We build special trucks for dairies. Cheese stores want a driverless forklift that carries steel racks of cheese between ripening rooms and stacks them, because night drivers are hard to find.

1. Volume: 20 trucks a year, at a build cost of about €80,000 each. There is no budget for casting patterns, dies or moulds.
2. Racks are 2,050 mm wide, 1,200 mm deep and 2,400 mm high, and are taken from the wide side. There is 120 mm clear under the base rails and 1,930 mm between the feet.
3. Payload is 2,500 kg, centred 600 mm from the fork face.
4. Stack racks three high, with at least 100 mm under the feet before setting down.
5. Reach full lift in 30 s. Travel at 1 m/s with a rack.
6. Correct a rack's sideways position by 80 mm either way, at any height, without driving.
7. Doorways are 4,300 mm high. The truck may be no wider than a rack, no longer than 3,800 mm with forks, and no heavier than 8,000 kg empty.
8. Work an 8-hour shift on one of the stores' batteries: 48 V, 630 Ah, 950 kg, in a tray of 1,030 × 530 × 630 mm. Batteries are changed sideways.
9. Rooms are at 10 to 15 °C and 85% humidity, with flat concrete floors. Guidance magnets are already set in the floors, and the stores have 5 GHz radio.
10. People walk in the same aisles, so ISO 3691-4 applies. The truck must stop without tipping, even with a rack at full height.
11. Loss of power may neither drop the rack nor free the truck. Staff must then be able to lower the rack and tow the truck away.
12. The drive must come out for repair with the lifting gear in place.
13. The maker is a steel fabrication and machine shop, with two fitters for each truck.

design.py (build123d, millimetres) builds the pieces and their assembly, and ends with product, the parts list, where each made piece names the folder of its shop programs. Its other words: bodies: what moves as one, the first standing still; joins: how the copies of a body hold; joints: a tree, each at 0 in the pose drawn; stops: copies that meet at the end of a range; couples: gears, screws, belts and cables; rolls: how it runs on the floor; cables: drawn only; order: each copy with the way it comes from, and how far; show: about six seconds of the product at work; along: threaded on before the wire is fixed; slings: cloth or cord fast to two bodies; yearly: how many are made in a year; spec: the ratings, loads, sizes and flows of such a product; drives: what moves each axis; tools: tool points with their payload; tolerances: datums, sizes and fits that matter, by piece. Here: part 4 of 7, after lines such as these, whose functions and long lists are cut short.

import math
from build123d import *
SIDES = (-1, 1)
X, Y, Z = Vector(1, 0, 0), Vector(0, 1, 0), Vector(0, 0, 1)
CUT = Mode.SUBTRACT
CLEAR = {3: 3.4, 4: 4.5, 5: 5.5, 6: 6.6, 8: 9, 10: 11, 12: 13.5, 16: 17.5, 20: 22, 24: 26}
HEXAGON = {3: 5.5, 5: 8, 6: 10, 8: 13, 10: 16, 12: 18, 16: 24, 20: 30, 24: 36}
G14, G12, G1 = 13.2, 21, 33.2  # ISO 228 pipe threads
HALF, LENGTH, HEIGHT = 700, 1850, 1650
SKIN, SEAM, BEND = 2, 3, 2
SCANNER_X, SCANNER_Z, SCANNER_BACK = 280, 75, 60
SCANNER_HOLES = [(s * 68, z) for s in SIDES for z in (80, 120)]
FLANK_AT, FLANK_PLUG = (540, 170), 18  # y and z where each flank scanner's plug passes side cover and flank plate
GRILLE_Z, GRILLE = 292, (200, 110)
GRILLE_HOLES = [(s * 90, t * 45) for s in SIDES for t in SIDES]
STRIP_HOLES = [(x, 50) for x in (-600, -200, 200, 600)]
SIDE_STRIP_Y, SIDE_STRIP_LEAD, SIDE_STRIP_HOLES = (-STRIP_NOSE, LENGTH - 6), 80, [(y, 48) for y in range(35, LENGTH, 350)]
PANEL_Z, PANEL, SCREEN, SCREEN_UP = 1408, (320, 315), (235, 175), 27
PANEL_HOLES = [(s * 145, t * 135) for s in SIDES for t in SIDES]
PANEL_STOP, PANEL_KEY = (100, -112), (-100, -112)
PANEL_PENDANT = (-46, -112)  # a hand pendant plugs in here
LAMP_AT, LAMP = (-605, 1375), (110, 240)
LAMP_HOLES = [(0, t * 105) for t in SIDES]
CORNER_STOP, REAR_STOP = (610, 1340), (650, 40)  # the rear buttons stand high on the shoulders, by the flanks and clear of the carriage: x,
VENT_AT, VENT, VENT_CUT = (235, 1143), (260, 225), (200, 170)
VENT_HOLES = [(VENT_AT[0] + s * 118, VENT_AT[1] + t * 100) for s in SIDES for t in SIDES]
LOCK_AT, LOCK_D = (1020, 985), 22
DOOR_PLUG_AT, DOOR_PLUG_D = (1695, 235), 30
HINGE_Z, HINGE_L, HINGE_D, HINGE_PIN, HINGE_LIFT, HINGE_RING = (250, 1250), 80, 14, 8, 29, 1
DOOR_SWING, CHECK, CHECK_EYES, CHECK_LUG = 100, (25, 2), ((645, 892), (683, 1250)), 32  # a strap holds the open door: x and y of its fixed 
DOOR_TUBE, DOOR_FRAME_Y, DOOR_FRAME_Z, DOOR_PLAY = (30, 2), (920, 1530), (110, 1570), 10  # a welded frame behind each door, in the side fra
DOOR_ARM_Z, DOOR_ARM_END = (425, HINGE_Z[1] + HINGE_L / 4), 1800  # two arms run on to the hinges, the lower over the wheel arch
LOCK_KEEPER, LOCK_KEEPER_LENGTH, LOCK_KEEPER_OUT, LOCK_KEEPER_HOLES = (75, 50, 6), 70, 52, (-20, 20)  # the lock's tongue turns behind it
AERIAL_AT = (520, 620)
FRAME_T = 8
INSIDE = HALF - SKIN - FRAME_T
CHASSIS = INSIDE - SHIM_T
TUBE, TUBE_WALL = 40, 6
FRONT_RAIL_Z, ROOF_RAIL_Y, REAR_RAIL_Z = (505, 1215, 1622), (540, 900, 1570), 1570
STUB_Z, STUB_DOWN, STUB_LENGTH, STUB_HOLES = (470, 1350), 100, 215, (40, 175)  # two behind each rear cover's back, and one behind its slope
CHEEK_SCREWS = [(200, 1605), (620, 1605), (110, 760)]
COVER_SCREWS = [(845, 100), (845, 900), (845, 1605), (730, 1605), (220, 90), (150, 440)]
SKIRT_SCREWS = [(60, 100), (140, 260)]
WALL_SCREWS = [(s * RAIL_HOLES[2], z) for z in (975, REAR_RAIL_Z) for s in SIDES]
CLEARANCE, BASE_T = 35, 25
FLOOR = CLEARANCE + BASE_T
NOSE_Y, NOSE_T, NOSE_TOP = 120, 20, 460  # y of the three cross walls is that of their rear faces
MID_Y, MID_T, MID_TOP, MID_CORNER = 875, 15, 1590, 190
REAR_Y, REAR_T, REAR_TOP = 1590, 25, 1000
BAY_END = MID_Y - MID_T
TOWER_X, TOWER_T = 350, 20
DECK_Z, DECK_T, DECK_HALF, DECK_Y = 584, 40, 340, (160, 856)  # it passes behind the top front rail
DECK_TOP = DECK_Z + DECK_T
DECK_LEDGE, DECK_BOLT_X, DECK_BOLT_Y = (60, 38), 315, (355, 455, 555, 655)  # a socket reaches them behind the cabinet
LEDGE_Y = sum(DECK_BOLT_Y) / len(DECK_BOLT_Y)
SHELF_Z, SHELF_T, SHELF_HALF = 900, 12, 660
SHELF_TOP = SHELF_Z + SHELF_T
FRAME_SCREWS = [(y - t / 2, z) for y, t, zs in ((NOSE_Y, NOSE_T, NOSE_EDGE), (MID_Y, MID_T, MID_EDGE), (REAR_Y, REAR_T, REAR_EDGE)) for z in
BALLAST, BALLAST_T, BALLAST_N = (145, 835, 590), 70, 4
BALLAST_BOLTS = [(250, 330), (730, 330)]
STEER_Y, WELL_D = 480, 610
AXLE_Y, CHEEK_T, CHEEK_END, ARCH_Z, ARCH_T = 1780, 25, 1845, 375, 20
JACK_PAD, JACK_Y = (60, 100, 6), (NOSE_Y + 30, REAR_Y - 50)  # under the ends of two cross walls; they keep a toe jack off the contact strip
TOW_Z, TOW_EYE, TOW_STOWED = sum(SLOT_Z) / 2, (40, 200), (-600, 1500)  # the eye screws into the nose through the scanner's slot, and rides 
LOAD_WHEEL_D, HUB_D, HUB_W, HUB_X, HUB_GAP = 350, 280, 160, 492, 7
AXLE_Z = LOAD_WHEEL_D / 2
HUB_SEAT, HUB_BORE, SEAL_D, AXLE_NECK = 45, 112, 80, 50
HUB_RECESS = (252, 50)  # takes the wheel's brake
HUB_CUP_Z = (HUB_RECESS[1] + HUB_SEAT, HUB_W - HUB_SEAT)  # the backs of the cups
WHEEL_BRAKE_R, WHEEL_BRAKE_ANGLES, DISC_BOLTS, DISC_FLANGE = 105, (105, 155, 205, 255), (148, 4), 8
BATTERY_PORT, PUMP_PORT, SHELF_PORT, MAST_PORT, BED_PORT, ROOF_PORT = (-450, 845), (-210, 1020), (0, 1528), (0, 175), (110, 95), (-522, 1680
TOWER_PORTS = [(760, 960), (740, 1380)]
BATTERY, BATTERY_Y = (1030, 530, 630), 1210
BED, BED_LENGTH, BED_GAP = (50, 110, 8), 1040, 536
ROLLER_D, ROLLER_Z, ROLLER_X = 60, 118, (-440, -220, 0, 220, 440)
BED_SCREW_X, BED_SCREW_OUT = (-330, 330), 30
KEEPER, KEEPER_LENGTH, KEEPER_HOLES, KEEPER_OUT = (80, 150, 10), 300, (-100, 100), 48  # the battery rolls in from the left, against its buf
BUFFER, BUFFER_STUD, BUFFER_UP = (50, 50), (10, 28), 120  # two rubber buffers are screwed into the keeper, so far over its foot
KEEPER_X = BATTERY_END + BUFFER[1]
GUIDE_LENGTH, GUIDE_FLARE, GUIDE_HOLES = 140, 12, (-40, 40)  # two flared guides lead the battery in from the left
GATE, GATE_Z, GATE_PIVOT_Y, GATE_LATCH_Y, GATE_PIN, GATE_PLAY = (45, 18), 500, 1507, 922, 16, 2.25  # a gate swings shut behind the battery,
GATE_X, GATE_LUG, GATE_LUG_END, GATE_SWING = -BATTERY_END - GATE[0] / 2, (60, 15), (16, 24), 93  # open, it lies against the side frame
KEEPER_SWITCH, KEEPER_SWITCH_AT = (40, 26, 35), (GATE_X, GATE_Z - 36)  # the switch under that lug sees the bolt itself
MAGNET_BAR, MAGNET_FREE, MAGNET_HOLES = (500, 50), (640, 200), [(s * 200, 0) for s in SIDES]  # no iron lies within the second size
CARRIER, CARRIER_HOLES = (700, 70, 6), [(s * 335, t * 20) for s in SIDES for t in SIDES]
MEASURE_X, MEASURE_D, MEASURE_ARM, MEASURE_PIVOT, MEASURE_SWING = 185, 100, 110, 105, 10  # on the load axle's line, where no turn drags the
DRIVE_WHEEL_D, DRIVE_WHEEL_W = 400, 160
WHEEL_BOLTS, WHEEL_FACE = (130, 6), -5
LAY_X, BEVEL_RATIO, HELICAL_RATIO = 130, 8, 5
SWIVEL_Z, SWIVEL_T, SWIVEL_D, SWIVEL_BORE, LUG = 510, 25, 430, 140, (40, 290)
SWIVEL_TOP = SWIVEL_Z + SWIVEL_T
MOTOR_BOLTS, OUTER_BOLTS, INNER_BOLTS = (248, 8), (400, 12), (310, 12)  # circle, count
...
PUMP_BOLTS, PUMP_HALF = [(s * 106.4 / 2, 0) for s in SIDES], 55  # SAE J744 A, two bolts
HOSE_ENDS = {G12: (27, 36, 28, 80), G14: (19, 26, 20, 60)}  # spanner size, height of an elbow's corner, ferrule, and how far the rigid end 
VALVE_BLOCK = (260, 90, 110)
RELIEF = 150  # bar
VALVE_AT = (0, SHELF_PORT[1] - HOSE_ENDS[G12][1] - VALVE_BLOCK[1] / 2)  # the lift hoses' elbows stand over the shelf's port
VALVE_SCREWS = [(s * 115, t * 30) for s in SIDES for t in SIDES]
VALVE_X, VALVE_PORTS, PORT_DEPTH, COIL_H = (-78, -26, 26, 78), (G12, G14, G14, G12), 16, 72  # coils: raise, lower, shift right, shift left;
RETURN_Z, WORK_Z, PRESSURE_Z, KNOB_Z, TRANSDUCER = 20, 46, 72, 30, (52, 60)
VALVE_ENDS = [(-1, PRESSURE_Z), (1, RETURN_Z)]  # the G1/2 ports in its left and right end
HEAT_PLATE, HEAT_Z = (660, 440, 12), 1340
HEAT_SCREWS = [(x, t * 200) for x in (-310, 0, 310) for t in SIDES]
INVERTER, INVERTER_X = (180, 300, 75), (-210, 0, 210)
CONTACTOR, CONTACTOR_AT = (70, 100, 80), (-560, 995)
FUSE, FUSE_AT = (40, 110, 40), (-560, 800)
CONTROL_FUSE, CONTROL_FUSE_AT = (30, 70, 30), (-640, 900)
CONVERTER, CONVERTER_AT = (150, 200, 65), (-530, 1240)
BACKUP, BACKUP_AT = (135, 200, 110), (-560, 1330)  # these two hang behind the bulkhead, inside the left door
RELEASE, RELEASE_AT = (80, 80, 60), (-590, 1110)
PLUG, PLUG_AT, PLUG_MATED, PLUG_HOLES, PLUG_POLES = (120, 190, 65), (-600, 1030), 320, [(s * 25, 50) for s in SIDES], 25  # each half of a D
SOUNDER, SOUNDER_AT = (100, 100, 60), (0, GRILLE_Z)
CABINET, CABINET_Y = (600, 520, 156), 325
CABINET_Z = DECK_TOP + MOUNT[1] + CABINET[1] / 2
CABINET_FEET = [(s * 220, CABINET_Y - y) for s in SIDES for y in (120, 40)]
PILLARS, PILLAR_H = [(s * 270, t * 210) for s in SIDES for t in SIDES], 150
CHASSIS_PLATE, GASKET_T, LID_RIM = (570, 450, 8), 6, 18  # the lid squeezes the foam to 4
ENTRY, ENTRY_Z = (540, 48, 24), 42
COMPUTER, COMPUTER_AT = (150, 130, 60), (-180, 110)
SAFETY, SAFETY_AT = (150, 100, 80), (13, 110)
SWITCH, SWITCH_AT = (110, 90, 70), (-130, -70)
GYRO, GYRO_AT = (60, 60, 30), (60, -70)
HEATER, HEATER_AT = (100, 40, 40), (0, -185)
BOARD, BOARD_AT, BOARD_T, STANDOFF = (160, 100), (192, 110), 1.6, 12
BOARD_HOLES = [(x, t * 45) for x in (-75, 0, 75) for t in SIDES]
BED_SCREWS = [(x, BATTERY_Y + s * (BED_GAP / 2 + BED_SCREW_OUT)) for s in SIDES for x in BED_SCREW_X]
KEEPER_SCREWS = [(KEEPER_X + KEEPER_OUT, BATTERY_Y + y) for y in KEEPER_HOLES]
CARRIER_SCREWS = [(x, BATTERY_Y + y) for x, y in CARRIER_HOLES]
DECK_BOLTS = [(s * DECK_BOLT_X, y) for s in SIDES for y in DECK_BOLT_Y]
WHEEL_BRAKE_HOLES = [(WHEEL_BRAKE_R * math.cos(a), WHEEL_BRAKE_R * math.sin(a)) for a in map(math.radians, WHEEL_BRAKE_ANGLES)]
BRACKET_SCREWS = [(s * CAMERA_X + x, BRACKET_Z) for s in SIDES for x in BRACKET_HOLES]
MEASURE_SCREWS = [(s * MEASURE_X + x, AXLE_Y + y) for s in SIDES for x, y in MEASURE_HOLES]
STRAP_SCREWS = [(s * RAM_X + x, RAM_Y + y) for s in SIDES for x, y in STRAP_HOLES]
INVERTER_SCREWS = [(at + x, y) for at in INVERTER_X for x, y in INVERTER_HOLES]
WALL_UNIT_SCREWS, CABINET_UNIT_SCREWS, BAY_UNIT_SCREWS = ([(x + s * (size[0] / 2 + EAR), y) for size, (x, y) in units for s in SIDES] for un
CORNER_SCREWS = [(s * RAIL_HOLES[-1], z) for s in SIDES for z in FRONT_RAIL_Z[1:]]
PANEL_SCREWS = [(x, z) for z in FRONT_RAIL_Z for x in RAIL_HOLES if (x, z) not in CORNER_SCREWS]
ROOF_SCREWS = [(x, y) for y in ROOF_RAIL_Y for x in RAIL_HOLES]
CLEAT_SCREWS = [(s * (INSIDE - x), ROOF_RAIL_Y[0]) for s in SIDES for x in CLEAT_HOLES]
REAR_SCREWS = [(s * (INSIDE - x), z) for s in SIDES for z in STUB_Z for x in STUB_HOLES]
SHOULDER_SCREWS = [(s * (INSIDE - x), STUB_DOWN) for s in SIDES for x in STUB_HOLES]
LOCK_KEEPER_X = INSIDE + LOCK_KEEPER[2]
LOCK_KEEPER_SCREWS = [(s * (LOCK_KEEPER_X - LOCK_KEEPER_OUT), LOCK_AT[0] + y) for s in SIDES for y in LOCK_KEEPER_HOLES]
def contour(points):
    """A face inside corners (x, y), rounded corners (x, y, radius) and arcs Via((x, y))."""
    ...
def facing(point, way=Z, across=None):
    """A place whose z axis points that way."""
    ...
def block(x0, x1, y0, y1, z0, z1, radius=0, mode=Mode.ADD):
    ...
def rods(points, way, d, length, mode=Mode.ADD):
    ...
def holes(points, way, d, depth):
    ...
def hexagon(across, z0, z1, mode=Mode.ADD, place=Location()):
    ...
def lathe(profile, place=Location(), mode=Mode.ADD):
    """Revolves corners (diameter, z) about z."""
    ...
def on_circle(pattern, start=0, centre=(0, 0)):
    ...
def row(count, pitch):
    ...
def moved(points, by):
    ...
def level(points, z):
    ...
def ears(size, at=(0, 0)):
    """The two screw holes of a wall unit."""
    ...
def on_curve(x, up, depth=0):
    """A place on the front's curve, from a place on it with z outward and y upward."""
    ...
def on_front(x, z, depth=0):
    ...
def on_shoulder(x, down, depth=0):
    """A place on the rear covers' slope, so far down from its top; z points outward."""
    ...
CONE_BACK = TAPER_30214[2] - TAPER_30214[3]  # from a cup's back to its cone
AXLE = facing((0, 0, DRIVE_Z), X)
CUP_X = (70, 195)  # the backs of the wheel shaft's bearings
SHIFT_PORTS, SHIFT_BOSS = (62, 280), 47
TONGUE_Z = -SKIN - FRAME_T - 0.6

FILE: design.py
def make_door_plug():
    shank, barb = DOOR_PLUG_D - 0.1, DOOR_PLUG_D + 1
    with BuildPart() as plug:
        lathe([(0, 1.5), (33, 1.5), (35, 0), (shank, 0), (shank, -SKIN), (barb, -SKIN - 0.1), (shank - 1, -10), (shank - 2.7, -10), (shank - 2.7, 0), (0, 0)])
        with Locations((0, 0, -5.5)):
            with PolarLocations(DOOR_PLUG_D / 2, 6):
                Box(8, 2.6, 9.4, mode=CUT)
    return plug.part


def make_aerial():
    with BuildPart() as aerial:
        lathe([(0, -14), (LOCK_D, -14), (LOCK_D, 0), (56, 0), (52, 22, 6), (30, 30), (26, 85, 10), (0, 85)])
    return aerial.part


def make_beacon():
    with BuildPart() as beacon:
        block(-55, 55, -26, 26, 0, 4, 10)
        lathe([(0, 4), (52, 4), (48, 58, 16), (0, 58)])
        holes([(x, 0, 0) for x in BEACON_HOLES], Z, CLEAR[6], 4)
    return beacon.part


WIRE_H = 125


def make_wire_encoder():
    with BuildPart() as unit:
        block(-20, 20, -61, 61, 0, 6, 5)
        block(-25, 25, -40, 40, 6, WIRE_H - 15, 8)
        rods([(25, 0, 60)], X, 58, 45)
        rods([(0, 0, WIRE_H - 15)], Z, 14, 15)
        holes(level(WIRE_HOLES, 0), Z, CLEAR[6], 6)
    return unit.part


def make_wire_end():
    """z = 0 is its shoulder; the wire leaves the swivel along z."""
    with BuildPart() as end:
        hexagon(HEXAGON[6], 0, 5)
        rods([(0, 0, 0)], -Z, 6, WIRE_STUD)
        rods([(0, 0, 0)], Z, 7, WIRE_END)
    return end.part


def make_depth_camera():
    """z = 0 lies on its bracket; it looks along z."""
    width, height, depth = CAMERA
    with BuildPart() as camera:
        block(-width / 2, width / 2, -height / 2, height / 2, 0, depth, 4)
        rods([(x, 0, depth) for x in (-20, 20)], Z, 24, 4)
        holes([(x, 0, 0) for x in CAMERA_HOLES], Z, CLEAR[6], depth)
    return camera.part


def make_junction_box():
    """On the fork frame's back: x and y are the frame's x and height."""
    (x0, z), (x1, _) = BOX_HOLES
    with BuildPart() as box:
        block(x0 - 15, x1 + 15, z - 15, z + 70, 0, 6, 5)
        block(x0 - 15, x0 + 215, z + 65, z + 190, 0, 80, 10)
        holes(level(BOX_HOLES, 0), Z, CLEAR[6], 6)
    return box.part


def make_load_sensor():
    """z = 0 lies on its bracket; it looks along z."""
    with BuildPart() as sensor:
        block(-42, 42, -10, 10, 0, 6, 5)
        block(-22, 22, -16, 16, 0, 32, 4)
        rods([(x, 0, 32) for x in (-9, 9)], Z, 12, 2)
        holes([(x, 0, 0) for x in SENSOR_HOLES], Z, CLEAR[6], 6)
    return sensor.part


# ================================================================ the load
LEDGE, BOARD_THICK, CHEESE = 20, 25, (386, 110)
SHELF_LEVELS = [RACK_BASE + LEDGE + k * SHELF_PITCH for k in range(SHELVES)]


def make_rack():
    """z = 0 lies on the forks."""
    (width, depth, height), post = RACK, RACK_POST
    a, b, top = width / 2, depth / 2, height - RACK_FEET
    with BuildPart() as rack:
        with BuildSketch(Plane.XY.offset(-RACK_FEET)):
            with GridLocations(width - post, (depth - post) / 3, 2, 4):
                Rectangle(post, post)
        extrude(amount=height)
        for z0, z1 in ((0, RACK_BASE), (top - post, top)):
            with BuildSketch(Plane.XY.offset(z0)):
                Rectangle(width, depth)
                Rectangle(width - 2 * post, depth - 2 * post, mode=CUT)
            extrude(amount=z1 - z0)
        with Locations(*[(s * (a - post), 0, z - LEDGE / 2) for s in SIDES for z in SHELF_LEVELS]):
            Box(post, depth - 20, LEDGE)
        for y in (-b, b - 8):
            with BuildSketch(Plane.XZ.offset(-y)):
                for s in SIDES:
                    add(contour([(s * (30 - a), 40), (s * (70 - a), 40), (s * (a - 30), top - 30), (s * (a - 70), top - 30)]))
            extrude(amount=-8)
    return rack.part


def make_rack_shelf():
    with BuildPart() as shelf:
        Box(RACK[0] - 2 * RACK_POST - 4, RACK[1] - 24, BOARD_THICK, align=(Align.CENTER, Align.CENTER, Align.MIN))
    return shelf.part


def make_cheeses():
    """One shelf's cheeses, which touch each other."""
    d, height = CHEESE
    with BuildPart() as cheeses:
        with BuildSketch():
            with GridLocations(d - 4, d - 4, 5, 3):
                Circle(d / 2)
        extrude(amount=height)
    return cheeses.part


# ================================================================ where the copies stand
def lengthwise(x):
    """An upright plate drawn in y and z, its thickness from x to the right."""
    return Location(Plane.YZ.offset(x))


def crosswise(y, x=0, z=0):
    """An upright plate drawn in x and z, its thickness from y toward the front."""
    return facing((x, y, z), -Y)


def behind_bulkhead(at):
    """On the middle bulkhead's rear face at x, z, with y up."""
    return facing((at[0], MID_Y, at[1]), Y, -X)


def pair(x, thickness, y=0, z=0):
    """Left and right lengthwise plates whose inner faces lie at x."""
    return [Pos(0, y, z) * lengthwise(at) for at in (-x - thickness, x)]


def on(place, points, z=0, way=Z):
    """Screws at points of a place, their heads toward that way."""
    return [place * facing((*p, z), way) for p in points]


def outward(x, points):
    """On both sides at points y, z, facing out."""
    return [facing((s * x, *p), s * X, s * Y) for s in SIDES for p in points]


def rails(x, z):
    return [Location(Plane((s * x, RAIL_Y, z), Z, -s * X)) for s in SIDES]


def on_doors(points, way):
    """Behind both doors at points y, z, with x that way."""
    return [facing((s * (HALF - SKIN), *p), -s * X, way) for s in SIDES for p in points]


WORLD, FLIP = Location(), Rot(180, 0, 0)
UNIT = Pos(0, STEER_Y, 0)
MOTOR = UNIT * Pos(0, 0, SWIVEL_TOP)
RING = UNIT * Pos(0, 0, RING_Z)
BRAKE = MOTOR * Pos(0, 0, MOTOR_H)
SPEED = BRAKE * Pos(0, 0, BRAKE_H)
GEARBOX = Pos(0, STEER_Y + MESH, DECK_TOP)
STEER_MOTOR = GEARBOX * Pos(0, 0, GEARBOX_H)
OUTPUT = GEARBOX * Rot(0, 0, 180 / PINION_TEETH)
PINION = OUTPUT * Pos(0, 0, RING_Z - DECK_TOP)
ENCODER_CUP, ENCODER = Pos(*ENCODER_AT, DECK_TOP), Pos(*ENCODER_AT, ENCODER_Z)
FEELER = Pos(*ENCODER_AT, FEELER_Z) * FLIP
HUBS = outward(HUB_X, [(AXLE_Y, AXLE_Z)])
HUB_CUPS = [hub * cup for hub in HUBS for cup in (Pos(0, 0, HUB_CUP_Z[0]) * FLIP, Pos(0, 0, HUB_CUP_Z[1]))]
WHEEL_BRAKES = [hub * Rot(0, 0, 90 - 90 * s) for s, hub in zip(SIDES, HUBS)]
MEASURING = [Pos(s * MEASURE_X, AXLE_Y, 0) for s in SIDES]
WHEEL_CUPS = [UNIT * AXLE * cup for cup in (Pos(0, 0, CUP_X[0]) * FLIP, Pos(0, 0, CUP_X[1]))]
STUBS = outward(INNER_X, [(RAIL_Y, z) for z in MAST_ROLLER_Z]) + outward(CARRIAGE_X, [(RAIL_Y, z) for z in CARRIAGE_ROLLER_Z])
SHEAVES = outward(CHAIN_X, [(SHEAVE_Y, SHEAVE_Z)])
SHEAVE_BEARINGS = [at * Pos(0, 0, z) for at in SHEAVES for z in (-SHEAVE[1] / 2, SHEAVE[1] / 2 - BALL_6308[2])]
SHEAVE_PINS = [at * Pos(0, 0, -HANGER_GAP / 2 - HANGER_T) for at in SHEAVES]
RAMS = [facing((s * RAM_X, RAM_Y, FOOT_TOP), Z, -s * X) for s in SIDES]
STAY_WAY = Vector(0, STAY_HIGH[0] - STAY_LOW[0], STAY_HIGH[1] - STAY_LOW[1]).normalized()

STAY_ENDS = [facing((s * STAY_X, *end), STAY_WAY * k) for s in SIDES for end, k in ((STAY_LOW, 1), (STAY_HIGH, -1))]
STAY_SEAT = (STAY_SPAN - STAY_LENGTH) / 2  # from a pin to the tube's end
STAY_PINS = outward(STAY_X + 22.5, [STAY_LOW, STAY_HIGH])
SHIFT_PINS = [Pos(x, BAR_AT[0], SHIFT_Z + SHIFT_GAP / 2 + SHIFT_LUG[2]) for x in (SHIFT_X, SHIFT_ROD_X)]
SHIFT_GRIP = SHIFT_GAP + 2 * SHIFT_LUG[2] + 0.3
CYLINDER = Pos(SHIFT_X, BAR_AT[0], SHIFT_Z)
ELBOWS = [CYLINDER * Pos(x, 0, SHIFT_BOSS) * Rot(0, 0, turn) for x, turn in zip(SHIFT_PORTS, (0, 15))]
ANCHORS = [Pos(s * CHAIN_X, SHEAVE_Y + k * CHAIN_R, z) for k, z in ((-1, ANCHOR_YOKE_Z + YOKE_T), (1, ANCHOR_Z + ANCHOR_T)) for s in SIDES]
WIRE_SEAT = facing((*WIRE_AT, ANCHOR_Z), -Z)
UPPER_STOP_Z = CARRIAGE_Z[1] + STROKE - RAISED + OVERTRAVEL[1] + BLOCK[1]  # top of the upper stop blocks and their tie
BLOCKS = [Location(Plane((s * BLOCK_X, RAIL_BACK, z), k * Z, Y)) for z, k in ((INNER_FOOT + BLOCK_LIFT, 1), (UPPER_STOP_Z, -1)) for s in SIDES]
BEAM_FACE = facing((0, BEAM_Y + BEAM[1], CARRIAGE_Z[0] + BEAM[0] / 2), Y)
FRAME_BACK = crosswise(FORK_FRAME_BACK)
HOOKS = [crosswise(BEAM_Y - 1, s * HOOK_X, HOOK_Z) for s in SIDES]
BRACKETS = [facing((s * CAMERA_X, FORK_FRAME_Y, CAMERA_Z), Y, -X) for s in SIDES]
CAMERAS = [at * Pos(0, 0, BRACKET_T) for at in BRACKETS]
LOAD_SENSORS = [at * Pos(0, SENSOR_UP, 0) for at in CAMERAS]
BEACONS = outward(YOKE_HALF, [(BEACON_Y + 20, TOP_YOKE_Z + YOKE_T / 2)]) + outward(YOKE_HALF, [(BEACON_Y + 20, STAY_HIGH[1])])[1:]
SCANNERS = [Pos(SCANNER_X, NOSE_Y - NOSE_T - SCANNER_BACK, SCANNER_Z), Pos(0, REAR_SCANNER_Y + SCANNER_BACK, REAR_SCANNER_Z) * Rot(0, 0, 180),
            *[Pos(s * (HALF + SCANNER_BACK), FLANK_AT[0], SCANNER_Z) * Rot(0, 0, 90 * s) for s in SIDES]]
BED_RAILS = [Pos(0, BATTERY_Y + s * BED_GAP / 2, FLOOR) * Rot(0, 0, 90 - 90 * s) for s in SIDES]
GUIDES = [Pos(-BED_LENGTH / 2 - 3, BATTERY_Y + s * (BED_GAP / 2 - 1), FLOOR) * Rot(0, 0, 90 + s * (90 - GUIDE_FLARE)) * Pos(s * GUIDE_LENGTH / 2, -BED[2], 0) for s in SIDES]
GUIDE_SCREWS = [tuple((guide * Pos(x, BED_SCREW_OUT)).position)[:2] for guide in GUIDES for x in GUIDE_HOLES]
BATTERY_AT = Pos(0, BATTERY_Y, ROLLER_Z + ROLLER_D / 2)
CONNECTOR = Pos(*PLUG_AT, SHELF_Z)
GATE_PIVOT, GATE_EYE = (Pos(GATE_X, y, GATE_Z) for y in (GATE_PIVOT_Y, GATE_LATCH_Y))
LATCH = GATE_EYE * Pos(0, 0, GATE[1])
BOSSES = [Pos(TANK_X, y, TANK_TOP) for y in (FILTER_Y, BREATHER_Y)] + [facing((TANK_X - TANK[0] / 2, *SUCTION), -X), facing((*DRAIN_AT, TANK_TOP - TANK[0]), -Z)]
HATCH = Pos(TANK_X, HATCH_Y, TANK_TOP + HATCH_RING[1])
GAUGE = facing((TANK_X + TANK[0] / 2 + GAUGE_BOSS[1], GAUGE_Y, GAUGE_Z), X)
GAUGE_HOLES = [(0, y) for y in row(2, GAUGE_PITCH)]
PUMP_MOTOR = Pos(*PUMP_AT, SHELF_TOP + MOUNT[1])
PUMP = PUMP_MOTOR * facing((200, 0, PUMP_AXIS), X)
VALVES = Pos(*VALVE_AT, SHELF_TOP)
HEAT = crosswise(BAY_END, 0, HEAT_Z)
BOX = crosswise(CABINET_Y, 0, CABINET_Z)
MOUNTING = BOX * Pos(0, 0, SKIN + CHASSIS_PLATE[2])
BOX_LID = MOUNTING * Pos(0, 0, PILLAR_H + SKIN) * Rot(0, 180, 0)
PCB = MOUNTING * Pos(*BOARD_AT, STANDOFF)
TOUCH, SIGNAL = on_front(0, PANEL_Z), on_front(*LAMP_AT)
STOPS = [TOUCH * on_curve(*PANEL_STOP), on_front(*CORNER_STOP), *[on_shoulder(s * REAR_STOP[0], REAR_STOP[1]) * Rot(0, 0, 90) for s in SIDES]]
KEY_SWITCH, PENDANT = (TOUCH * on_curve(*at) for at in (PANEL_KEY, PANEL_PENDANT))
VENTS = outward(HALF, [VENT_AT])
LOCKS = outward(HALF, [LOCK_AT])
HINGES = [facing((s * (HALF - SKIN - HINGE_D / 2), LENGTH, z), Y, -X) for s in SIDES for z in HINGE_Z]
CHECK_Z = DOOR_FRAME_Z[1] - DOOR_TUBE[0] - CHECK[1]
CHECK_FIXED, CHECK_CARRIED = ([(s * x, y) for s in SIDES] for x, y in CHECK_EYES)
HOSE_CLAMPS = [Pos(0, PULLEY_AT[0] - HOSE_R, ANCHOR_YOKE_Z + 24), Pos(0, ARM_Y, ARM_Z)]
VALVE_INLETS = [VALVES * facing((s * VALVE_BLOCK[0] / 2, 0, z), s * X, Z) for s, z in VALVE_ENDS]  # their elbows point up
VALVE_OUTLETS = [VALVES * facing((x, VALVE_BLOCK[1] / 2, WORK_Z), Y, -Z if port == G12 else Z) for x, port in zip(VALVE_X, VALVE_PORTS)]  # the lift hoses' elbows point down
FILTER = facing((TANK_X, FILTER_Y, TANK_TOP + BOSS_H), Z, (TANK_X - VALVE_BLOCK[0] / 2 - HOSE_ENDS[G12][1], FILTER_Y - VALVE_AT[1], 0))  # its port faces the return hose
RACK_AT = Pos(0, FORK_FACE, FORK_TOP) * Rot(FORK_RAKE, 0, 0) * Pos(0, 21 + RACK[1] / 2, 0)

PLACES = {
    # chassis
    "Base plate": [Pos(0, 0, CLEARANCE)],
    "Jack pad": [Pos(s * (CHASSIS - JACK_PAD[0] / 2 - 5), y, CLEARANCE - JACK_PAD[2]) for s in SIDES for y in JACK_Y],
    "Nose plate": [crosswise(NOSE_Y)],
    "Middle bulkhead": [crosswise(MID_Y)],
    "Rear bulkhead": [crosswise(REAR_Y)],
    "Tower": pair(TOWER_X, TOWER_T),
    "Drive deck": [Pos(0, 0, DECK_Z)],
    "Deck ledge": [Pos(s * TOWER_X, LEDGE_Y, DECK_Z - DECK_LEDGE[1]) * Rot(0, 0, 90 * s) for s in SIDES],
    "Deck bolt": on(WORLD, DECK_BOLTS, DECK_TOP),
    "Pump shelf": [Pos(0, 0, SHELF_Z)],
    "Towing eye": [Pos(*TOW_STOWED, SHELF_TOP)],
    "Inner cheek": pair(HUB_X - HUB_GAP - CHEEK_T, CHEEK_T),
    "Outer cheek": pair(HUB_X + HUB_W + HUB_GAP, CHEEK_T),
    "Wheel arch": [Pos(x, 0, ARCH_Z) for x in (-HUB_X - HUB_W, HUB_X)],
    "Steering stop": [UNIT * Rot(0, 0, a) * Pos(POST_R, 0, SWIVEL_Z) for a in (POST_ANGLE, 180 - POST_ANGLE)],
    "Ballast plate": [at for k in range(BALLAST_N) for at in pair(TOWER_X + TOWER_T + k * BALLAST_T, BALLAST_T)],
    "Ballast bolt": outward(TOWER_X + TOWER_T + BALLAST_N * BALLAST_T, BALLAST_BOLTS),
    "Mast dowel": on(crosswise(REAR_Y), MAST_DOWELS, REAR_T, -Z),
    "Battery grommet": [crosswise(BAY_END, *BATTERY_PORT)],
    "Pump grommet": [crosswise(BAY_END, *PUMP_PORT)],
    "Shelf grommet": [Pos(*SHELF_PORT, SHELF_TOP)],
    "Mast grommet": [facing((MAST_PORT[0], REAR_Y, MAST_PORT[1]), Y)],
    "Tower grommet": outward(TOWER_X + TOWER_T, TOWER_PORTS),
    # load wheels
    "Load hub": HUBS,
    "Load tyre": HUBS,
    "Hub bearing outer ring": HUB_CUPS,
    "Hub bearing inner ring": HUB_CUPS,
    "Hub seal": [hub * Pos(0, 0, z) for hub in HUBS for z in (HUB_RECESS[1] + 2, HUB_W - 14)],
    "Bearing sleeve": [hub * Pos(0, 0, HUB_CUP_Z[0] - CONE_BACK) for hub in HUBS],
    "Wheel brake": WHEEL_BRAKES,
    "Wheel brake disc": HUBS,
    "Brake disc screw": [at for hub in HUBS for at in on(hub, on_circle(DISC_BOLTS, 45), HUB_RECESS[1] - DISC_FLANGE, -Z)],
    "Wheel brake screw": [at for brake in WHEEL_BRAKES for at in on(brake, WHEEL_BRAKE_HOLES, -HUB_GAP - CHEEK_T, -Z)],
    "Load axle": [hub * Rot(0, 0, -90 * s) for s, hub in zip(SIDES, HUBS)],
    "Axle set screw": [facing((s * (HUB_X + HUB_W + HUB_GAP + CHEEK_T / 2), AXLE_Y + SEAL_D / 2 - DIMPLE[1] + 25, AXLE_Z), Y) for s in SIDES],
    "Axle spacer": [hub * Pos(0, 0, -HUB_GAP) for hub in HUBS],
    "Axle nut": [hub * Pos(0, 0, -HUB_GAP - CHEEK_T) * FLIP for hub in HUBS],
    # drive unit
    "Swivel plate": [UNIT * Pos(0, 0, SWIVEL_Z)],
    "Slewing ring gear": [RING],
    "Slewing ring inner ring": [RING],
    "Ring gear screw": on(UNIT, on_circle(OUTER_BOLTS, 15), SWIVEL_Z, -Z),
    "Deck screw": on(UNIT, on_circle(INNER_BOLTS, 15), DECK_TOP),
    "Gearbox housing": [UNIT],
    "Gearbox wheel shaft": [UNIT],
    "Gearbox layshaft": [UNIT * Pos(LAY_X, 0, 0)],
    "Gearbox input pinion": [UNIT],
    "Gearbox taper bearing outer ring": WHEEL_CUPS,
    "Gearbox taper bearing inner ring": WHEEL_CUPS,
    "Gearbox lip seal": [UNIT * AXLE * Pos(0, 0, 31)],
    "Drive wheel centre": [UNIT * AXLE],
    "Drive tyre": [UNIT * AXLE * Pos(0, 0, -DRIVE_WHEEL_W / 2)],
    "Wheel bolt": on(UNIT * AXLE, on_circle(WHEEL_BOLTS), WHEEL_FACE - 20, -Z),
    "Traction motor stator": [MOTOR],
    "Traction motor rotor": [MOTOR],
    "Motor screw": on(MOTOR, on_circle(MOTOR_BOLTS, 22.5), 20),
    "Brake magnet": [BRAKE],
    "Brake disc": [BRAKE],
    "Brake screw": on(BRAKE, on_circle(BRAKE_BOLTS, 90), BRAKE_H),
    "Traction encoder": [SPEED],
    "Traction encoder hub": [SPEED],
    "Traction encoder screw": on(SPEED, on_circle(SPEED_BOLTS), 4),
    # steering drive
    "Steering gearbox": [GEARBOX],
    "Steering gearbox output": [OUTPUT],
    "Steering gearbox input": [GEARBOX],
    "Steering gearbox screw": on(GEARBOX, on_circle(GEARBOX_BOLTS, 45), 15),
    "Steering motor stator": [STEER_MOTOR],
    "Steering motor rotor": [STEER_MOTOR],
    "Steering motor screw": on(STEER_MOTOR, on_circle(STEER_MOTOR_BOLTS), 12),
    "Steering pinion": [PINION],
    "Pinion key": [PINION * Pos(0, 0, 4)],
    "Pinion washer": [PINION * FLIP],
    "Pinion screw, thread lock": [PINION * FLIP * Pos(0, 0, 5)],
    "Steering encoder": [ENCODER],
    "Steering encoder shaft": [ENCODER],
    "Steering encoder screw": on(ENCODER, on_circle(ENCODER_BOLTS, 60), -CUP_FLOOR, -Z),
    "Encoder cup": [ENCODER_CUP],
    "Encoder cup screw": on(ENCODER_CUP, on_circle(CUP_BOLTS, 60), CUP_FLANGE[1]),
    "Encoder pinion": [FEELER],
    "Encoder set screw": [FEELER * facing((14, 0, -FEELER_HUB[1] / 2), X)],
    # battery
    "Bed rail": BED_RAILS,
    "Battery roller": [crosswise(BATTERY_Y, x, ROLLER_Z) for x in ROLLER_X],
    "Roller screw": [rail * facing((x, BED[2], ROLLER_Z - FLOOR), Y) for rail in BED_RAILS for x in ROLLER_X],
    "Bed grommet": [BED_RAILS[1] * facing((BED_PORT[0], BED[2], BED_PORT[1] - FLOOR), Y)],
    "Bed screw": on(WORLD, BED_SCREWS, FLOOR + BED[2]),
    "Battery keeper": [Pos(KEEPER_X, BATTERY_Y, FLOOR) * Rot(0, 0, -90)],
    "Keeper screw": on(WORLD, KEEPER_SCREWS, FLOOR + KEEPER[2]),
    "Battery buffer": [facing((KEEPER_X, BATTERY_Y + y, FLOOR + BUFFER_UP), -X) for y in KEEPER_HOLES],
    "Pivot lug": [GATE_PIVOT * Pos(0, 0, -GATE_LUG[1])],
    "Latch lug": [GATE_EYE * Pos(0, 0, -GATE_LUG[1]) * Rot(0, 0, 180)],
    "Battery gate": [GATE_PIVOT],
    "Gate screw": [GATE_PIVOT],
    "Gate latch": [LATCH],
    "Gate latch bolt": [LATCH],
    "Keeper switch": [behind_bulkhead(KEEPER_SWITCH_AT)],
    "Keeper switch screw": on(crosswise(MID_Y), ears(KEEPER_SWITCH, KEEPER_SWITCH_AT), -4, -Z),
    "Battery guide": GUIDES,
    "Guide screw": on(WORLD, GUIDE_SCREWS, FLOOR + BED[2]),
    "Battery tray": [BATTERY_AT],
    "Battery cells": [BATTERY_AT],
    "Battery plug": [CONNECTOR],
    "Battery socket": [CONNECTOR],
    "Plug screw": on(CONNECTOR, PLUG_HOLES, -PLUG[2], -Z),
    # floor sensors
    "Magnet sensor bar": [Pos(0, BATTERY_Y, 0)],
    "Magnet carrier": [Pos(0, BATTERY_Y, FLOOR)],
    "Carrier screw": on(WORLD, moved(MAGNET_HOLES, (0, BATTERY_Y)) + CARRIER_SCREWS, FLOOR + CARRIER[2]),
    "Measuring bracket": MEASURING,
    "Measuring arm with encoder": MEASURING,
    "Measuring wheel": [at * facing((0, 0, MEASURE_D / 2), X) for at in MEASURING],
    "Measuring bracket screw": on(WORLD, MEASURE_SCREWS, FOOT_TOP + 6),
    # hydraulic unit
    "Tank body": [facing((TANK_X, TANK_Y, TANK_Z), Z, Y)],
    "Tank end": [Pos(TANK_X, TANK_Y, SHELF_TOP) * Rot(0, 0, 180), Pos(TANK_X, TANK_Y + TANK[1], SHELF_TOP)],
    "Tank boss": BOSSES,
    "Gauge boss": on(GAUGE, GAUGE_HOLES, -GAUGE_BOSS[1]),
    "Tank baffle": [crosswise(BAFFLE_Y, TANK_X, TANK_TOP - TANK[0] + TANK_WALL)],
    "Hatch ring": [HATCH * Pos(0, 0, -HATCH_RING[1])],
    "Hatch gasket": [HATCH],
    "Hatch cover": [HATCH * Pos(0, 0, HATCH_SEAL - HATCH_SQUEEZE)],
    "Hatch screw": on(HATCH, on_circle(HATCH_BOLTS, 22.5), HATCH_SEAL - HATCH_SQUEEZE + HATCH_T),
    "Drain plug": [BOSSES[3] * Pos(0, 0, BOSS_H)],
    "Level gauge": [GAUGE],
    "Level gauge bolt": on(GAUGE, GAUGE_HOLES, 22),
    "Tank screw": on(WORLD, TANK_FEET, SHELF_TOP + TANK_END_T),
    "Return filter": [FILTER],
    "Breather": [BOSSES[1] * Pos(0, 0, BOSS_H)],
    "Rubber mount": on(PUMP_MOTOR, PUMP_FEET, -MOUNT[1]) + on(WORLD, CABINET_FEET, DECK_TOP),
    "Pump motor": [PUMP_MOTOR],
    "Pump motor screw": on(PUMP_MOTOR, PUMP_FEET, 10),
    "Gear pump": [PUMP],
    "Pump screw": on(PUMP, PUMP_BOLTS, 14),
    "Valve bank": [VALVES],
    "Valve bank screw": on(VALVES, VALVE_SCREWS, VALVE_BLOCK[2]),
    "Valve coil": on(VALVES, [(x, 0) for x in VALVE_X], VALVE_BLOCK[2]),
    "Hand lowering knob": [VALVES * facing((-VALVE_BLOCK[0] / 2, 0, KNOB_Z), -X)],
    "Pressure transducer": [VALVES * facing((TRANSDUCER[0], -VALVE_BLOCK[1] / 2, WORK_Z), -Y)],
    "Hose fitting": [PUMP * facing((0, PUMP_HALF, 70), Y), FILTER * facing((-56, 0, 50), -X)],
    "Valve elbow": VALVE_INLETS + VALVE_OUTLETS[::3],
    "Suction fitting": [BOSSES[2] * Pos(0, 0, BOSS_H), PUMP * Pos(0, 0, 125)],
    "Small hose fitting": VALVE_OUTLETS[1:3],
    # electrics
    "Heat plate": [HEAT],
    "Heat plate screw": on(HEAT, HEAT_SCREWS, HEAT_PLATE[2]),
    "Inverter": on(HEAT, [(x, 0) for x in INVERTER_X[:2]], HEAT_PLATE[2]),
    "Steering inverter": on(HEAT, [(INVERTER_X[2], 0)], HEAT_PLATE[2]),
    "Inverter screw": on(HEAT, INVERTER_SCREWS, HEAT_PLATE[2] + 6),
    "Main contactor": [crosswise(BAY_END, *CONTACTOR_AT)],
    "Main fuse": [crosswise(BAY_END, *FUSE_AT)],
    "Control fuse": [crosswise(BAY_END, *CONTROL_FUSE_AT)],
    "DC converter": [crosswise(BAY_END, *CONVERTER_AT)],
    "Backup supply": [behind_bulkhead(BACKUP_AT)],
    "Brake release": [behind_bulkhead(RELEASE_AT)],
    "Wall unit screw": on(crosswise(BAY_END), WALL_UNIT_SCREWS, 4) + on(crosswise(NOSE_Y - NOSE_T), ears(SOUNDER, SOUNDER_AT), 4) + on(crosswise(MID_Y), BAY_UNIT_SCREWS, -4, -Z),
    "Sounder": [crosswise(NOSE_Y - NOSE_T, *SOUNDER_AT)],
    "Cabinet": [BOX],
    "Cabinet side": [BOX * at for at in pair(CABINET[0] / 2 - SKIN, SKIN)],
    "Cabinet screw": on(WORLD, CABINET_FEET, DECK_TOP + MOUNT[1] + SKIN),
    "Cable entry": [BOX * facing((0, CABINET[1] / 2, ENTRY_Z), Y)],
    "Mounting plate": [BOX * Pos(0, 0, SKIN)],
    "Lid pillar": on(MOUNTING, PILLARS),
    "Pillar stud": on(BOX, PILLARS, SKIN),
    "Cabinet lid": [BOX_LID],
    "Cabinet gasket": [BOX_LID * Pos(0, 0, SKIN)],
    "Lid screw": on(BOX_LID, PILLARS, 0, -Z),
    "Vehicle computer": on(MOUNTING, [COMPUTER_AT]),
    "Safety controller": on(MOUNTING, [SAFETY_AT]),
    "Network switch": on(MOUNTING, [SWITCH_AT]),
    "Gyro": on(MOUNTING, [GYRO_AT]),
    "Cabinet heater": on(MOUNTING, [HEATER_AT]),
    "Cabinet unit screw": on(MOUNTING, CABINET_UNIT_SCREWS, 4),
    "Board standoff": on(PCB, BOARD_HOLES, -STANDOFF),
    "Driver board": [PCB],
    "Board screw": on(PCB, BOARD_HOLES, BOARD_T),
    "Safety scanner": SCANNERS,
    "Safety scanner window": SCANNERS,
    "Scanner screw": [at * facing((x, SCANNER_BACK - 6, z), -Y) for at in SCANNERS for x, z in SCANNER_HOLES],
    # outer mast
    "Outer rail": rails(OUTER_X, FOOT_TOP),
    "Mast foot": [Pos(0, 0, FOOT_Z)],
    "Mast back": [crosswise(YOKE_Y)],
    "Low yoke": [Pos(0, 0, LOW_YOKE_Z)],
    "Waist yoke": [Pos(0, 0, WAIST_YOKE_Z)],
    "Anchor yoke": [Pos(0, 0, ANCHOR_YOKE_Z)],
    "Stay yoke": [Pos(0, 0, STAY_YOKE_Z)],
    "Top yoke": [Pos(0, 0, TOP_YOKE_Z)],
    "Stay lug": pair(TOWER_X, TOWER_T, *STAY_HIGH),
    "Scanner plate": [crosswise(REAR_SCANNER_Y)],
    "Mast hose arm": [Pos(0, 0, ANCHOR_YOKE_Z + 24)],
    "Mast bolt": on(crosswise(YOKE_Y), MAST_BOLTS, 0, -Z),
    "Lift cylinder barrel": RAMS,
    "Lift cylinder rod": [Pos(s * RAM_X, RAM_Y, INNER_TOP) for s in SIDES],
    "Ram set screw": outward(RAM_X + RAM_SPIGOT / 2 + 30, [(RAM_Y, FOOT_Z + FOOT_T / 2)]),
    "Ram strap": [Pos(s * RAM_X, RAM_Y, STAY_YOKE_Z + DEEP_YOKE_T) for s in SIDES],
    "Strap screw": on(WORLD, STRAP_SCREWS, STAY_YOKE_Z + DEEP_YOKE_T + STRAP_T),
    "Burst valve": [ram * facing((RAM_D / 2, 0, RAM_PORT_Z - FOOT_TOP), X, s * Y) for s, ram in zip(SIDES, RAMS)],
    "Rod bolt": [Pos(s * RAM_X, RAM_Y, INNER_TOP + CROSSHEAD_T) for s in SIDES],
    "Stay tube": [end * Pos(0, 0, STAY_SEAT) for end in STAY_ENDS[::2]],
    "Stay plug": [end * Pos(0, 0, STAY_SEAT) * FLIP for end in STAY_ENDS],
    "Stay fork": STAY_ENDS,
    "Stay nut": [end * Pos(0, 0, STAY_SEAT - STAY_PLUG[1]) * FLIP for end in STAY_ENDS],
    "Stay pin": STAY_PINS,
    "Stay circlip": [at * Pos(0, 0, -45.35) * FLIP for at in STAY_PINS],
    "Draw wire encoder": [Pos(*WIRE_AT, FOOT_TOP)],
    "Wire encoder screw": on(Pos(*WIRE_AT), WIRE_HOLES, FOOT_TOP + 6),
    "Warning lamp": BEACONS[:2],
    "Blue spot lamp": BEACONS[2:],
    "Lamp screw": [at for lamp in BEACONS for at in on(lamp, [(x, 0) for x in BEACON_HOLES], 4)],
    # inner mast
    "Inner rail": rails(INNER_X, INNER_FOOT),
    "Inner tie": [crosswise(RAIL_BACK, 0, z) for z in TIE_Z],
    "Stop tie": [crosswise(RAIL_BACK, 0, INNER_FOOT + BLOCK_LIFT + TIE[0] / 2), crosswise(RAIL_BACK, 0, UPPER_STOP_Z - TIE[0] / 2)],
    "Stop block": BLOCKS,
    "Stop block screw": [at for stop in BLOCKS for at in on(stop, [(x, 0) for x in BLOCK_HOLES], BLOCK[0])],
    "Crosshead": [Pos(0, 0, INNER_TOP)],
    "Sheave hanger": [at for x in (-HANGER_GAP / 2 - HANGER_T, HANGER_GAP / 2) for at in pair(CHAIN_X + x, HANGER_T, SHEAVE_Y, SHEAVE_Z)],
    "Pulley hanger": [Pos(0, *PULLEY_AT) * lengthwise(PULLEY_X + 0.5)],
    "Roller stub": STUBS,
    "Plug shim": [at * Pos(0, 0, STUB_END) for at in STUBS],
    "Thrust plug": [at * Pos(0, 0, STUB_END + PLUG_SHIM) for at in STUBS],
    "Mast roller inner ring": [at * Pos(0, 0, STUB_COLLAR[1]) for at in STUBS],
    "Mast roller": [at * Pos(0, 0, STUB_COLLAR[1]) for at in STUBS],
    "Roller circlip": [at * Pos(0, 0, STUB_COLLAR[1] + STUB_RING + 0.05) for at in STUBS],
    "Chain sheave": SHEAVES,
    "Sheave bearing inner ring": SHEAVE_BEARINGS,
    "Sheave bearing outer ring": SHEAVE_BEARINGS,
    "Sheave shim": [at * Pos(0, 0, z) for at in SHEAVES for z in (-SHEAVE[1] / 2 - 3.8, SHEAVE[1] / 2)],
    "Sheave pin": SHEAVE_PINS,
    "Sheave set screw": [facing((s * CHAIN_X + k * (HANGER_GAP + HANGER_T) / 2, SHEAVE_Y + SHEAVE_PIN / 2 + 19.99, SHEAVE_Z), Y) for s in SIDES for k in SIDES],
    "Sheave circlip": [at * Pos(0, 0, HANGER_GAP + 2 * HANGER_T + 0.35) for at in SHEAVE_PINS],
    "Hose pulley": [facing((PULLEY_X, *PULLEY_AT), -X)],
    "Pulley bolt": [facing((PULLEY_X + 0.5, *PULLEY_AT), -X)],
    "Chain anchor": ANCHORS,
    "Leaf chain": ANCHORS,
    "Anchor lock nut": ANCHORS,
    "Anchor nut": [at * Pos(0, 0, -t) * FLIP for at, t in zip(ANCHORS, (YOKE_T, YOKE_T, ANCHOR_T, ANCHOR_T))],
    # carriage
    "Carriage side": pair(CARRIAGE_IN, CARRIAGE_T),
    "Carriage tie": [crosswise(CARRIAGE_FRONT - 5, 0, CARRIAGE_Z[1] - CARRIAGE_TIE[0] / 2 - 10), crosswise(BAR_AT[0] - SHIFT_LUG[1], 0, SHIFT_Z)],
    "Anchor plate": [Pos(0, 0, ANCHOR_Z)],
    "Wire end": [WIRE_SEAT],
    "Thrust beam": [BEAM_FACE * Pos(0, 0, -BEAM[1])],
    "Carriage hose arm": [Pos(0, 0, ARM_Z)],
    "Hose clamp": HOSE_CLAMPS,
    "Hose clamp screw": [at * facing((x, -CLAMP_W, ARM_T / 2), -Y) for at in HOSE_CLAMPS for x in CLAMP_SCREW_X],

    "Cylinder lug": [Pos(x, BAR_AT[0], SHIFT_Z + z) * Rot(0, 0, turn) for x, turn in ((SHIFT_X, 180), (SHIFT_ROD_X, 0)) for z in (-SHIFT_GAP / 2 - SHIFT_LUG[2], SHIFT_GAP / 2)],
    "Wear pad": on(BEAM_FACE, [(s * PAD_X, 0) for s in SIDES]),
    "Pad screw, thread lock": on(BEAM_FACE, [(s * PAD_X + x, 0) for s in SIDES for x in PAD_HOLES], PAD[2] - PAD_WEAR),
    "Pad grease nipple": [BEAM_FACE * facing((s * PAD_X, BEAM[0] / 2, -BEAM[1] / 2), Y) for s in SIDES],
    "Guide bar": [Pos(0, *BAR_AT)],
    "Bar set screw": [Pos(s * (CARRIAGE_X - CARRIAGE_T / 2), BAR_AT[0], BAR_AT[1] + BAR_D / 2 - DIMPLE[1] + 25) for s in SIDES],
    "Shift cylinder barrel": [CYLINDER],
    "Hose elbow": ELBOWS,
    "Shift cylinder rod": [CYLINDER * Pos(SHIFT_STROKE / 2, 0, 0)],
    "Cylinder pin": SHIFT_PINS,
    "Cylinder circlip": [at * Pos(0, 0, -SHIFT_GRIP - 0.05) * FLIP for at in SHIFT_PINS],
    # fork frame
    "Fork frame": [crosswise(FORK_FRAME_Y)],
    "Frame eye": pair(EYE_X, EYE_T, *BAR_AT),
    "Eye bush": outward(EYE_X, [BAR_AT]),
    "Grease nipple": [Pos(s * (EYE_X + EYE_T / 2), BAR_AT[0], BAR_AT[1] + EYE_R) for s in SIDES],
    "Hook block": [crosswise(FORK_FRAME_BACK, s * HOOK_X, HOOK_Z) for s in SIDES],
    "Hook plate": HOOKS,
    "Hook screw": [at for hook in HOOKS for at in on(hook, [(x, 0) for x in HOOK_HOLES], ARM_T)],
    "Fork": [Pos(s * FORK_X, FORK_FRAME_Y, FORK_Z) for s in SIDES],
    "Fork lock screw": [Pos(s * FORK_X, FORK_FRAME_Y - LIP[0] / 2, LIP_HIGH + 40) for s in SIDES],
    "Camera bracket": BRACKETS,
    "Bracket screw": on(crosswise(FORK_FRAME_Y), BRACKET_SCREWS, -BRACKET_T, -Z),
    "Depth camera": CAMERAS,
    "Camera screw": [at for camera in CAMERAS for at in on(camera, [(x, 0) for x in CAMERA_HOLES], CAMERA[2])],
    "Junction box": [FRAME_BACK],
    "Load sensor": LOAD_SENSORS,
    "Carriage unit screw": on(FRAME_BACK, BOX_HOLES, 6) + [at for sensor in LOAD_SENSORS for at in on(sensor, [(x, 0) for x in SENSOR_HOLES], 6)],
    # cover frame
    "Left side frame": pair(INSIDE, FRAME_T)[:1],
    "Right side frame": pair(INSIDE, FRAME_T)[1:],
    "Flank plate": pair(INSIDE, FRAME_T),
    "Cross rail": [on_front(0, z, SKIN + 0.05) for z in FRONT_RAIL_Z] + [Pos(0, y, HEIGHT - SKIN) for y in ROOF_RAIL_Y[1:]] + [facing((0, REAR_Y, REAR_RAIL_Z), Y)],
    "Rail cleat": [facing((s * INSIDE, ROOF_RAIL_Y[0], HEIGHT - SKIN - TUBE), Z, -s * X) for s in SIDES],
    "Roof rail": [Pos(0, ROOF_RAIL_Y[0], HEIGHT - SKIN)],
    "Roof rail screw": on(WORLD, CLEAT_SCREWS, HEIGHT - SKIN - TUBE + TUBE_WALL),
    "Rear stub": [at for s in SIDES for at in (*[facing((s * INSIDE, LENGTH - SKIN, z), Y, -s * X) for z in STUB_Z], on_shoulder(s * INSIDE, STUB_DOWN, SKIN) * Rot(0, 0, 90 + 90 * s))],
    "Hinge pin": HINGES,
    "Hinge ring": HINGES,
    "Check lug": [facing((*eye, CHECK_Z + CHECK[1]), Z, s * X) for s, eye in zip(SIDES, CHECK_FIXED)],
    "Frame screw": outward(HALF - SKIN, FRAME_SCREWS),
    "Frame shim": outward(CHASSIS, FRAME_SCREWS),
    # covers
    "Skirt": [WORLD],
    "Skirt screw": outward(HALF, SKIRT_SCREWS),
    "Sounder grille": [crosswise(0, 0, GRILLE_Z)],
    "Grille screw": on(crosswise(0, 0, GRILLE_Z), GRILLE_HOLES, SKIN),
    "Grille nut": on(crosswise(0, 0, GRILLE_Z), GRILLE_HOLES, -SKIN, -Z),
    "Contact strip": [WORLD],
    "Strip screw": on(crosswise(0), STRIP_HOLES, 6),
    "Side contact strip": outward(CHASSIS, [(sum(SIDE_STRIP_Y) / 2, 0)]),
    "Side strip screw": outward(CHASSIS + 6, SIDE_STRIP_HOLES),
    "Front panel": [WORLD],
    "Front panel screw": [on_front(*p) for p in PANEL_SCREWS],
    "Touch panel": [TOUCH],
    "Touch screen": [TOUCH * Pos(0, SCREEN_UP, 9)],
    "Start button": [TOUCH * Pos(0, PANEL_STOP[1], 13)],
    "Touch panel screw": [TOUCH * on_curve(*p, SKIN) * FLIP for p in PANEL_HOLES],
    "Left corner front": [WORLD],
    "Right corner front": [WORLD],
    "Corner side": pair(HALF - SKIN, SKIN),
    "Corner screw": [on_front(*p) for p in CORNER_SCREWS] + outward(HALF, CHEEK_SCREWS),
    "Signal lamp": [SIGNAL],
    "Signal lamp lens": [SIGNAL * Pos(0, 0, 9)],
    "Signal lamp screw": [SIGNAL * on_curve(*p, SKIN) * FLIP for p in LAMP_HOLES],
    "Emergency stop button": STOPS,
    "Emergency stop head": STOPS,
    "Emergency stop contacts": STOPS,
    "Key switch": [KEY_SWITCH],
    "Key switch contacts": [KEY_SWITCH],
    "Pendant socket": [PENDANT],
    "Filter fan": VENTS,
    "Fan screw": outward(HALF + 6, VENT_HOLES),
    "Side cover": pair(HALF - SKIN, SKIN),
    "Side cover screw": outward(HALF, COVER_SCREWS),
    "Front roof": [Pos(0, 0, HEIGHT - SKIN)],
    "Roof": [Pos(0, 0, HEIGHT - SKIN)],
    "Roof screw": on(WORLD, ROOF_SCREWS, HEIGHT),
    "Roof grommet": [Pos(*ROOF_PORT, HEIGHT)],
    "Aerial": [Pos(*AERIAL_AT, HEIGHT)],
    "Panel nut": [Pos(*AERIAL_AT, HEIGHT - SKIN) * FLIP] + [at * Pos(0, 0, -SKIN) * FLIP for at in (*LOCKS, PENDANT)],
    "Rear wall": [crosswise(REAR_Y + SKIN)],
    "Rear wall screw": on(crosswise(REAR_Y + SKIN), WALL_SCREWS, 0, -Z),
    "Left rear cover": [WORLD],
    "Right rear cover": [WORLD],
    "Rear cover screw": on(crosswise(LENGTH), REAR_SCREWS, 0, -Z) + [on_shoulder(*p) for p in SHOULDER_SCREWS],
    "Battery door": pair(HALF - SKIN, SKIN),
    "Door plug": outward(HALF, [DOOR_PLUG_AT]),
    "Door post": on_doors([(y - s * DOOR_TUBE[0] / 2, DOOR_FRAME_Z[0]) for s, y in zip(SIDES, DOOR_FRAME_Y)], Z),
    "Door stiffener": on_doors([(DOOR_FRAME_Y[0] + DOOR_TUBE[0], z - s * DOOR_TUBE[0] / 2) for s, z in zip(SIDES, DOOR_FRAME_Z)], Y),
    "Door arm": on_doors([(DOOR_FRAME_Y[1], z) for z in DOOR_ARM_Z], Y),
    "Hinge socket": [facing((s * (HALF - SKIN), LENGTH + HINGE_D / 2, z), -s * X, -s * Y) for s in SIDES for z in HINGE_Z],
    "Door check": [facing((a + b) / 2 + Z * CHECK_Z, Z, (b - a).cross(Z)) for a, b in zip(map(Vector, CHECK_FIXED), map(Vector, CHECK_CARRIED))],
    "Check screw": on(WORLD, CHECK_FIXED, CHECK_Z, -Z),
    "Check bolt": on(WORLD, CHECK_CARRIED, CHECK_Z, -Z),
    "Check nut": on(WORLD, CHECK_CARRIED, DOOR_FRAME_Z[1]),
    "Door lock": LOCKS,
    "Door lock handle": LOCKS,
    "Lock tongue": [at * Pos(0, 0, TONGUE_Z - 4) for at in LOCKS],
    "Tongue screw": [at * Pos(0, 0, TONGUE_Z - 4) * FLIP for at in LOCKS],
    "Lock keeper": [Pos(s * LOCK_KEEPER_X, LOCK_AT[0], SHELF_TOP) * Rot(0, 0, 90 * s) for s in SIDES],
    "Lock keeper screw": on(WORLD, LOCK_KEEPER_SCREWS, SHELF_TOP + LOCK_KEEPER[2]),
    # the load
    "Cheese rack": [RACK_AT],
    "Rack shelf": [RACK_AT * Pos(0, 0, z) for z in SHELF_LEVELS],
    "Cheeses": [RACK_AT * Pos(0, 0, z + BOARD_THICK) for z in SHELF_LEVELS],
}


def placed(name, piece):
    return [at * piece for at in PLACES[name]]


# ================================================================ what each piece is
S355, S235, DC01, C45, CRMO = "structural steel S355", "mild steel S235", "steel DC01", "steel C45", "alloy steel 42CrMo4"
GEAR_STEEL, BEARING_STEEL = "case-hardening steel 16MnCr5", "bearing steel 100Cr6"
ALUMINIUM, BRASS, BRONZE, ACETAL, STAINLESS = "aluminium 6061-T6", "brass C360", "phosphor bronze", "acetal (POM)", "stainless steel 304"
WHITE, BLUE, BLACK, GREY, LIGHT, DARK = "#e6e4df paint", "#26268a paint", "black paint", "grey paint", "light grey paint", "#2e2e32 paint"
ZINC, GROUND, BLACKENED = "zinc steel", "ground steel", "blackened steel"
RUBBER, TREAD, NATURAL, BLACK_PLASTIC = "black rubber", "#8a5a2b rubber", "white plastic", "black plastic"

SLEWING_RING = "four-point slewing ring bearing 280 x 488 x 55, sealed, 120 outer teeth of module 4"
DRIVE_GEARBOX = "helical and spiral-bevel wheel gearbox 40:1, 2400 N m, oil filled"
DRIVE_WHEEL = "drive wheel 400 x 160, polyurethane on cast iron"
TRACTION_MOTOR = "traction motor, induction, 48 V 6 kW, 25 N m at 2300 rpm, 60 N m peak"
SPRING_BRAKE = "spring-applied brake, size 60 with springs for 25 N m, 24 V 50 W"  # more would lock the laden truck's drive wheel
WHEEL_BRAKE = "spring-applied load wheel brake 500 N m, 24 V 60 W"
SPEED_ENCODER = "incremental safety encoder, two channels and a second output, hollow shaft 12, 24 V"
STEERING_GEARBOX = "planetary gearbox 50:1, size 120, 260 N m"
STEERING_MOTOR = "steering motor, AC, 48 V 1.46 kW, 4.6 N m at 3000 rpm, with encoder"
ANGLE_ENCODER = "absolute multi-turn safety encoder 58 mm, clamping flange, shaft 10 x 20, 24 V, two channels"
TRACTION_BATTERY = "lead-acid traction battery 48 V 630 Ah, 24 cells in a steel tray"
MEASURING_WHEEL = "measuring wheel encoder on a sprung arm, wheel 100 mm, 24 V"
LASER_SCANNER = "safety laser scanner 24 V 7 W, 270 degrees, protective field up to 4 m"
LIFT_CYLINDER = "single-acting hydraulic lift cylinder, ram 60 x 2500, cushioned, 200 bar"
SHIFT_CYLINDER = "hydraulic cylinder 63/36 x 200 with position sensor and pilot-operated check valves, eye ends for 25 mm pins, 160 bar"
VALVE_BANK = (f"lift truck valve bank 60 l/min, 250 bar: relief at {RELIEF} bar, seated raising and proportional lowering valves shut at rest, hand lowering, "
              "proportional side shift regulated to 5.6 l/min with bypass, test port, two-channel pressure transducer, four coils 24 V 20 W")
MAST_ROLLER = "mast roller bearing 50 x 123 x 38, full complement, sealed"
LEAF_CHAIN = "leaf chain ISO 4347 LH1646, 4 x 6 lacing, 169 kN, with M24 anchors"
TOUCH_PANEL = "touch panel 12 inch with start button, 24 V 20 W"
SIGNAL_LAMP = "LED signal lamp 24 V 4 W"
STOP_BUTTON = "emergency stop button 22 mm, 40 mm head, twist release"
DOOR_LOCK = "quarter-turn door lock with handle and spring detent"
DOOR_HINGE = "weld-on bullet hinge 14 x 80, 60 kg a pair"
LEVEL_GAUGE = "oil level gauge, 127 mm between two hollow M12 bolts, NBR seals"
BATTERY_CONNECTOR = "battery plug and socket DIN 43589, 640 A, keyed for 48 V, with handle"
SPRING_BOLT = "long-stroke index plunger M22 x 1.5, hardened pin 14, travel 42, spring 20 to 45 N, no rest position"
LOADED_RACK = "cheese rack with 13 shelves of cheese"


# The truck shakes: all screws and nuts are ordered with a locking patch, DIN 267-28.


def made(folder, material, finish):
    return {"folder": folder, "material": material, "finish": finish}


def bought(name, material, finish, grams, *screw_threads, **more):
    return {"bought": name, "material": material, "finish": finish, "grams": grams, **({"threads": list(screw_threads)} if screw_threads else {}), **more}
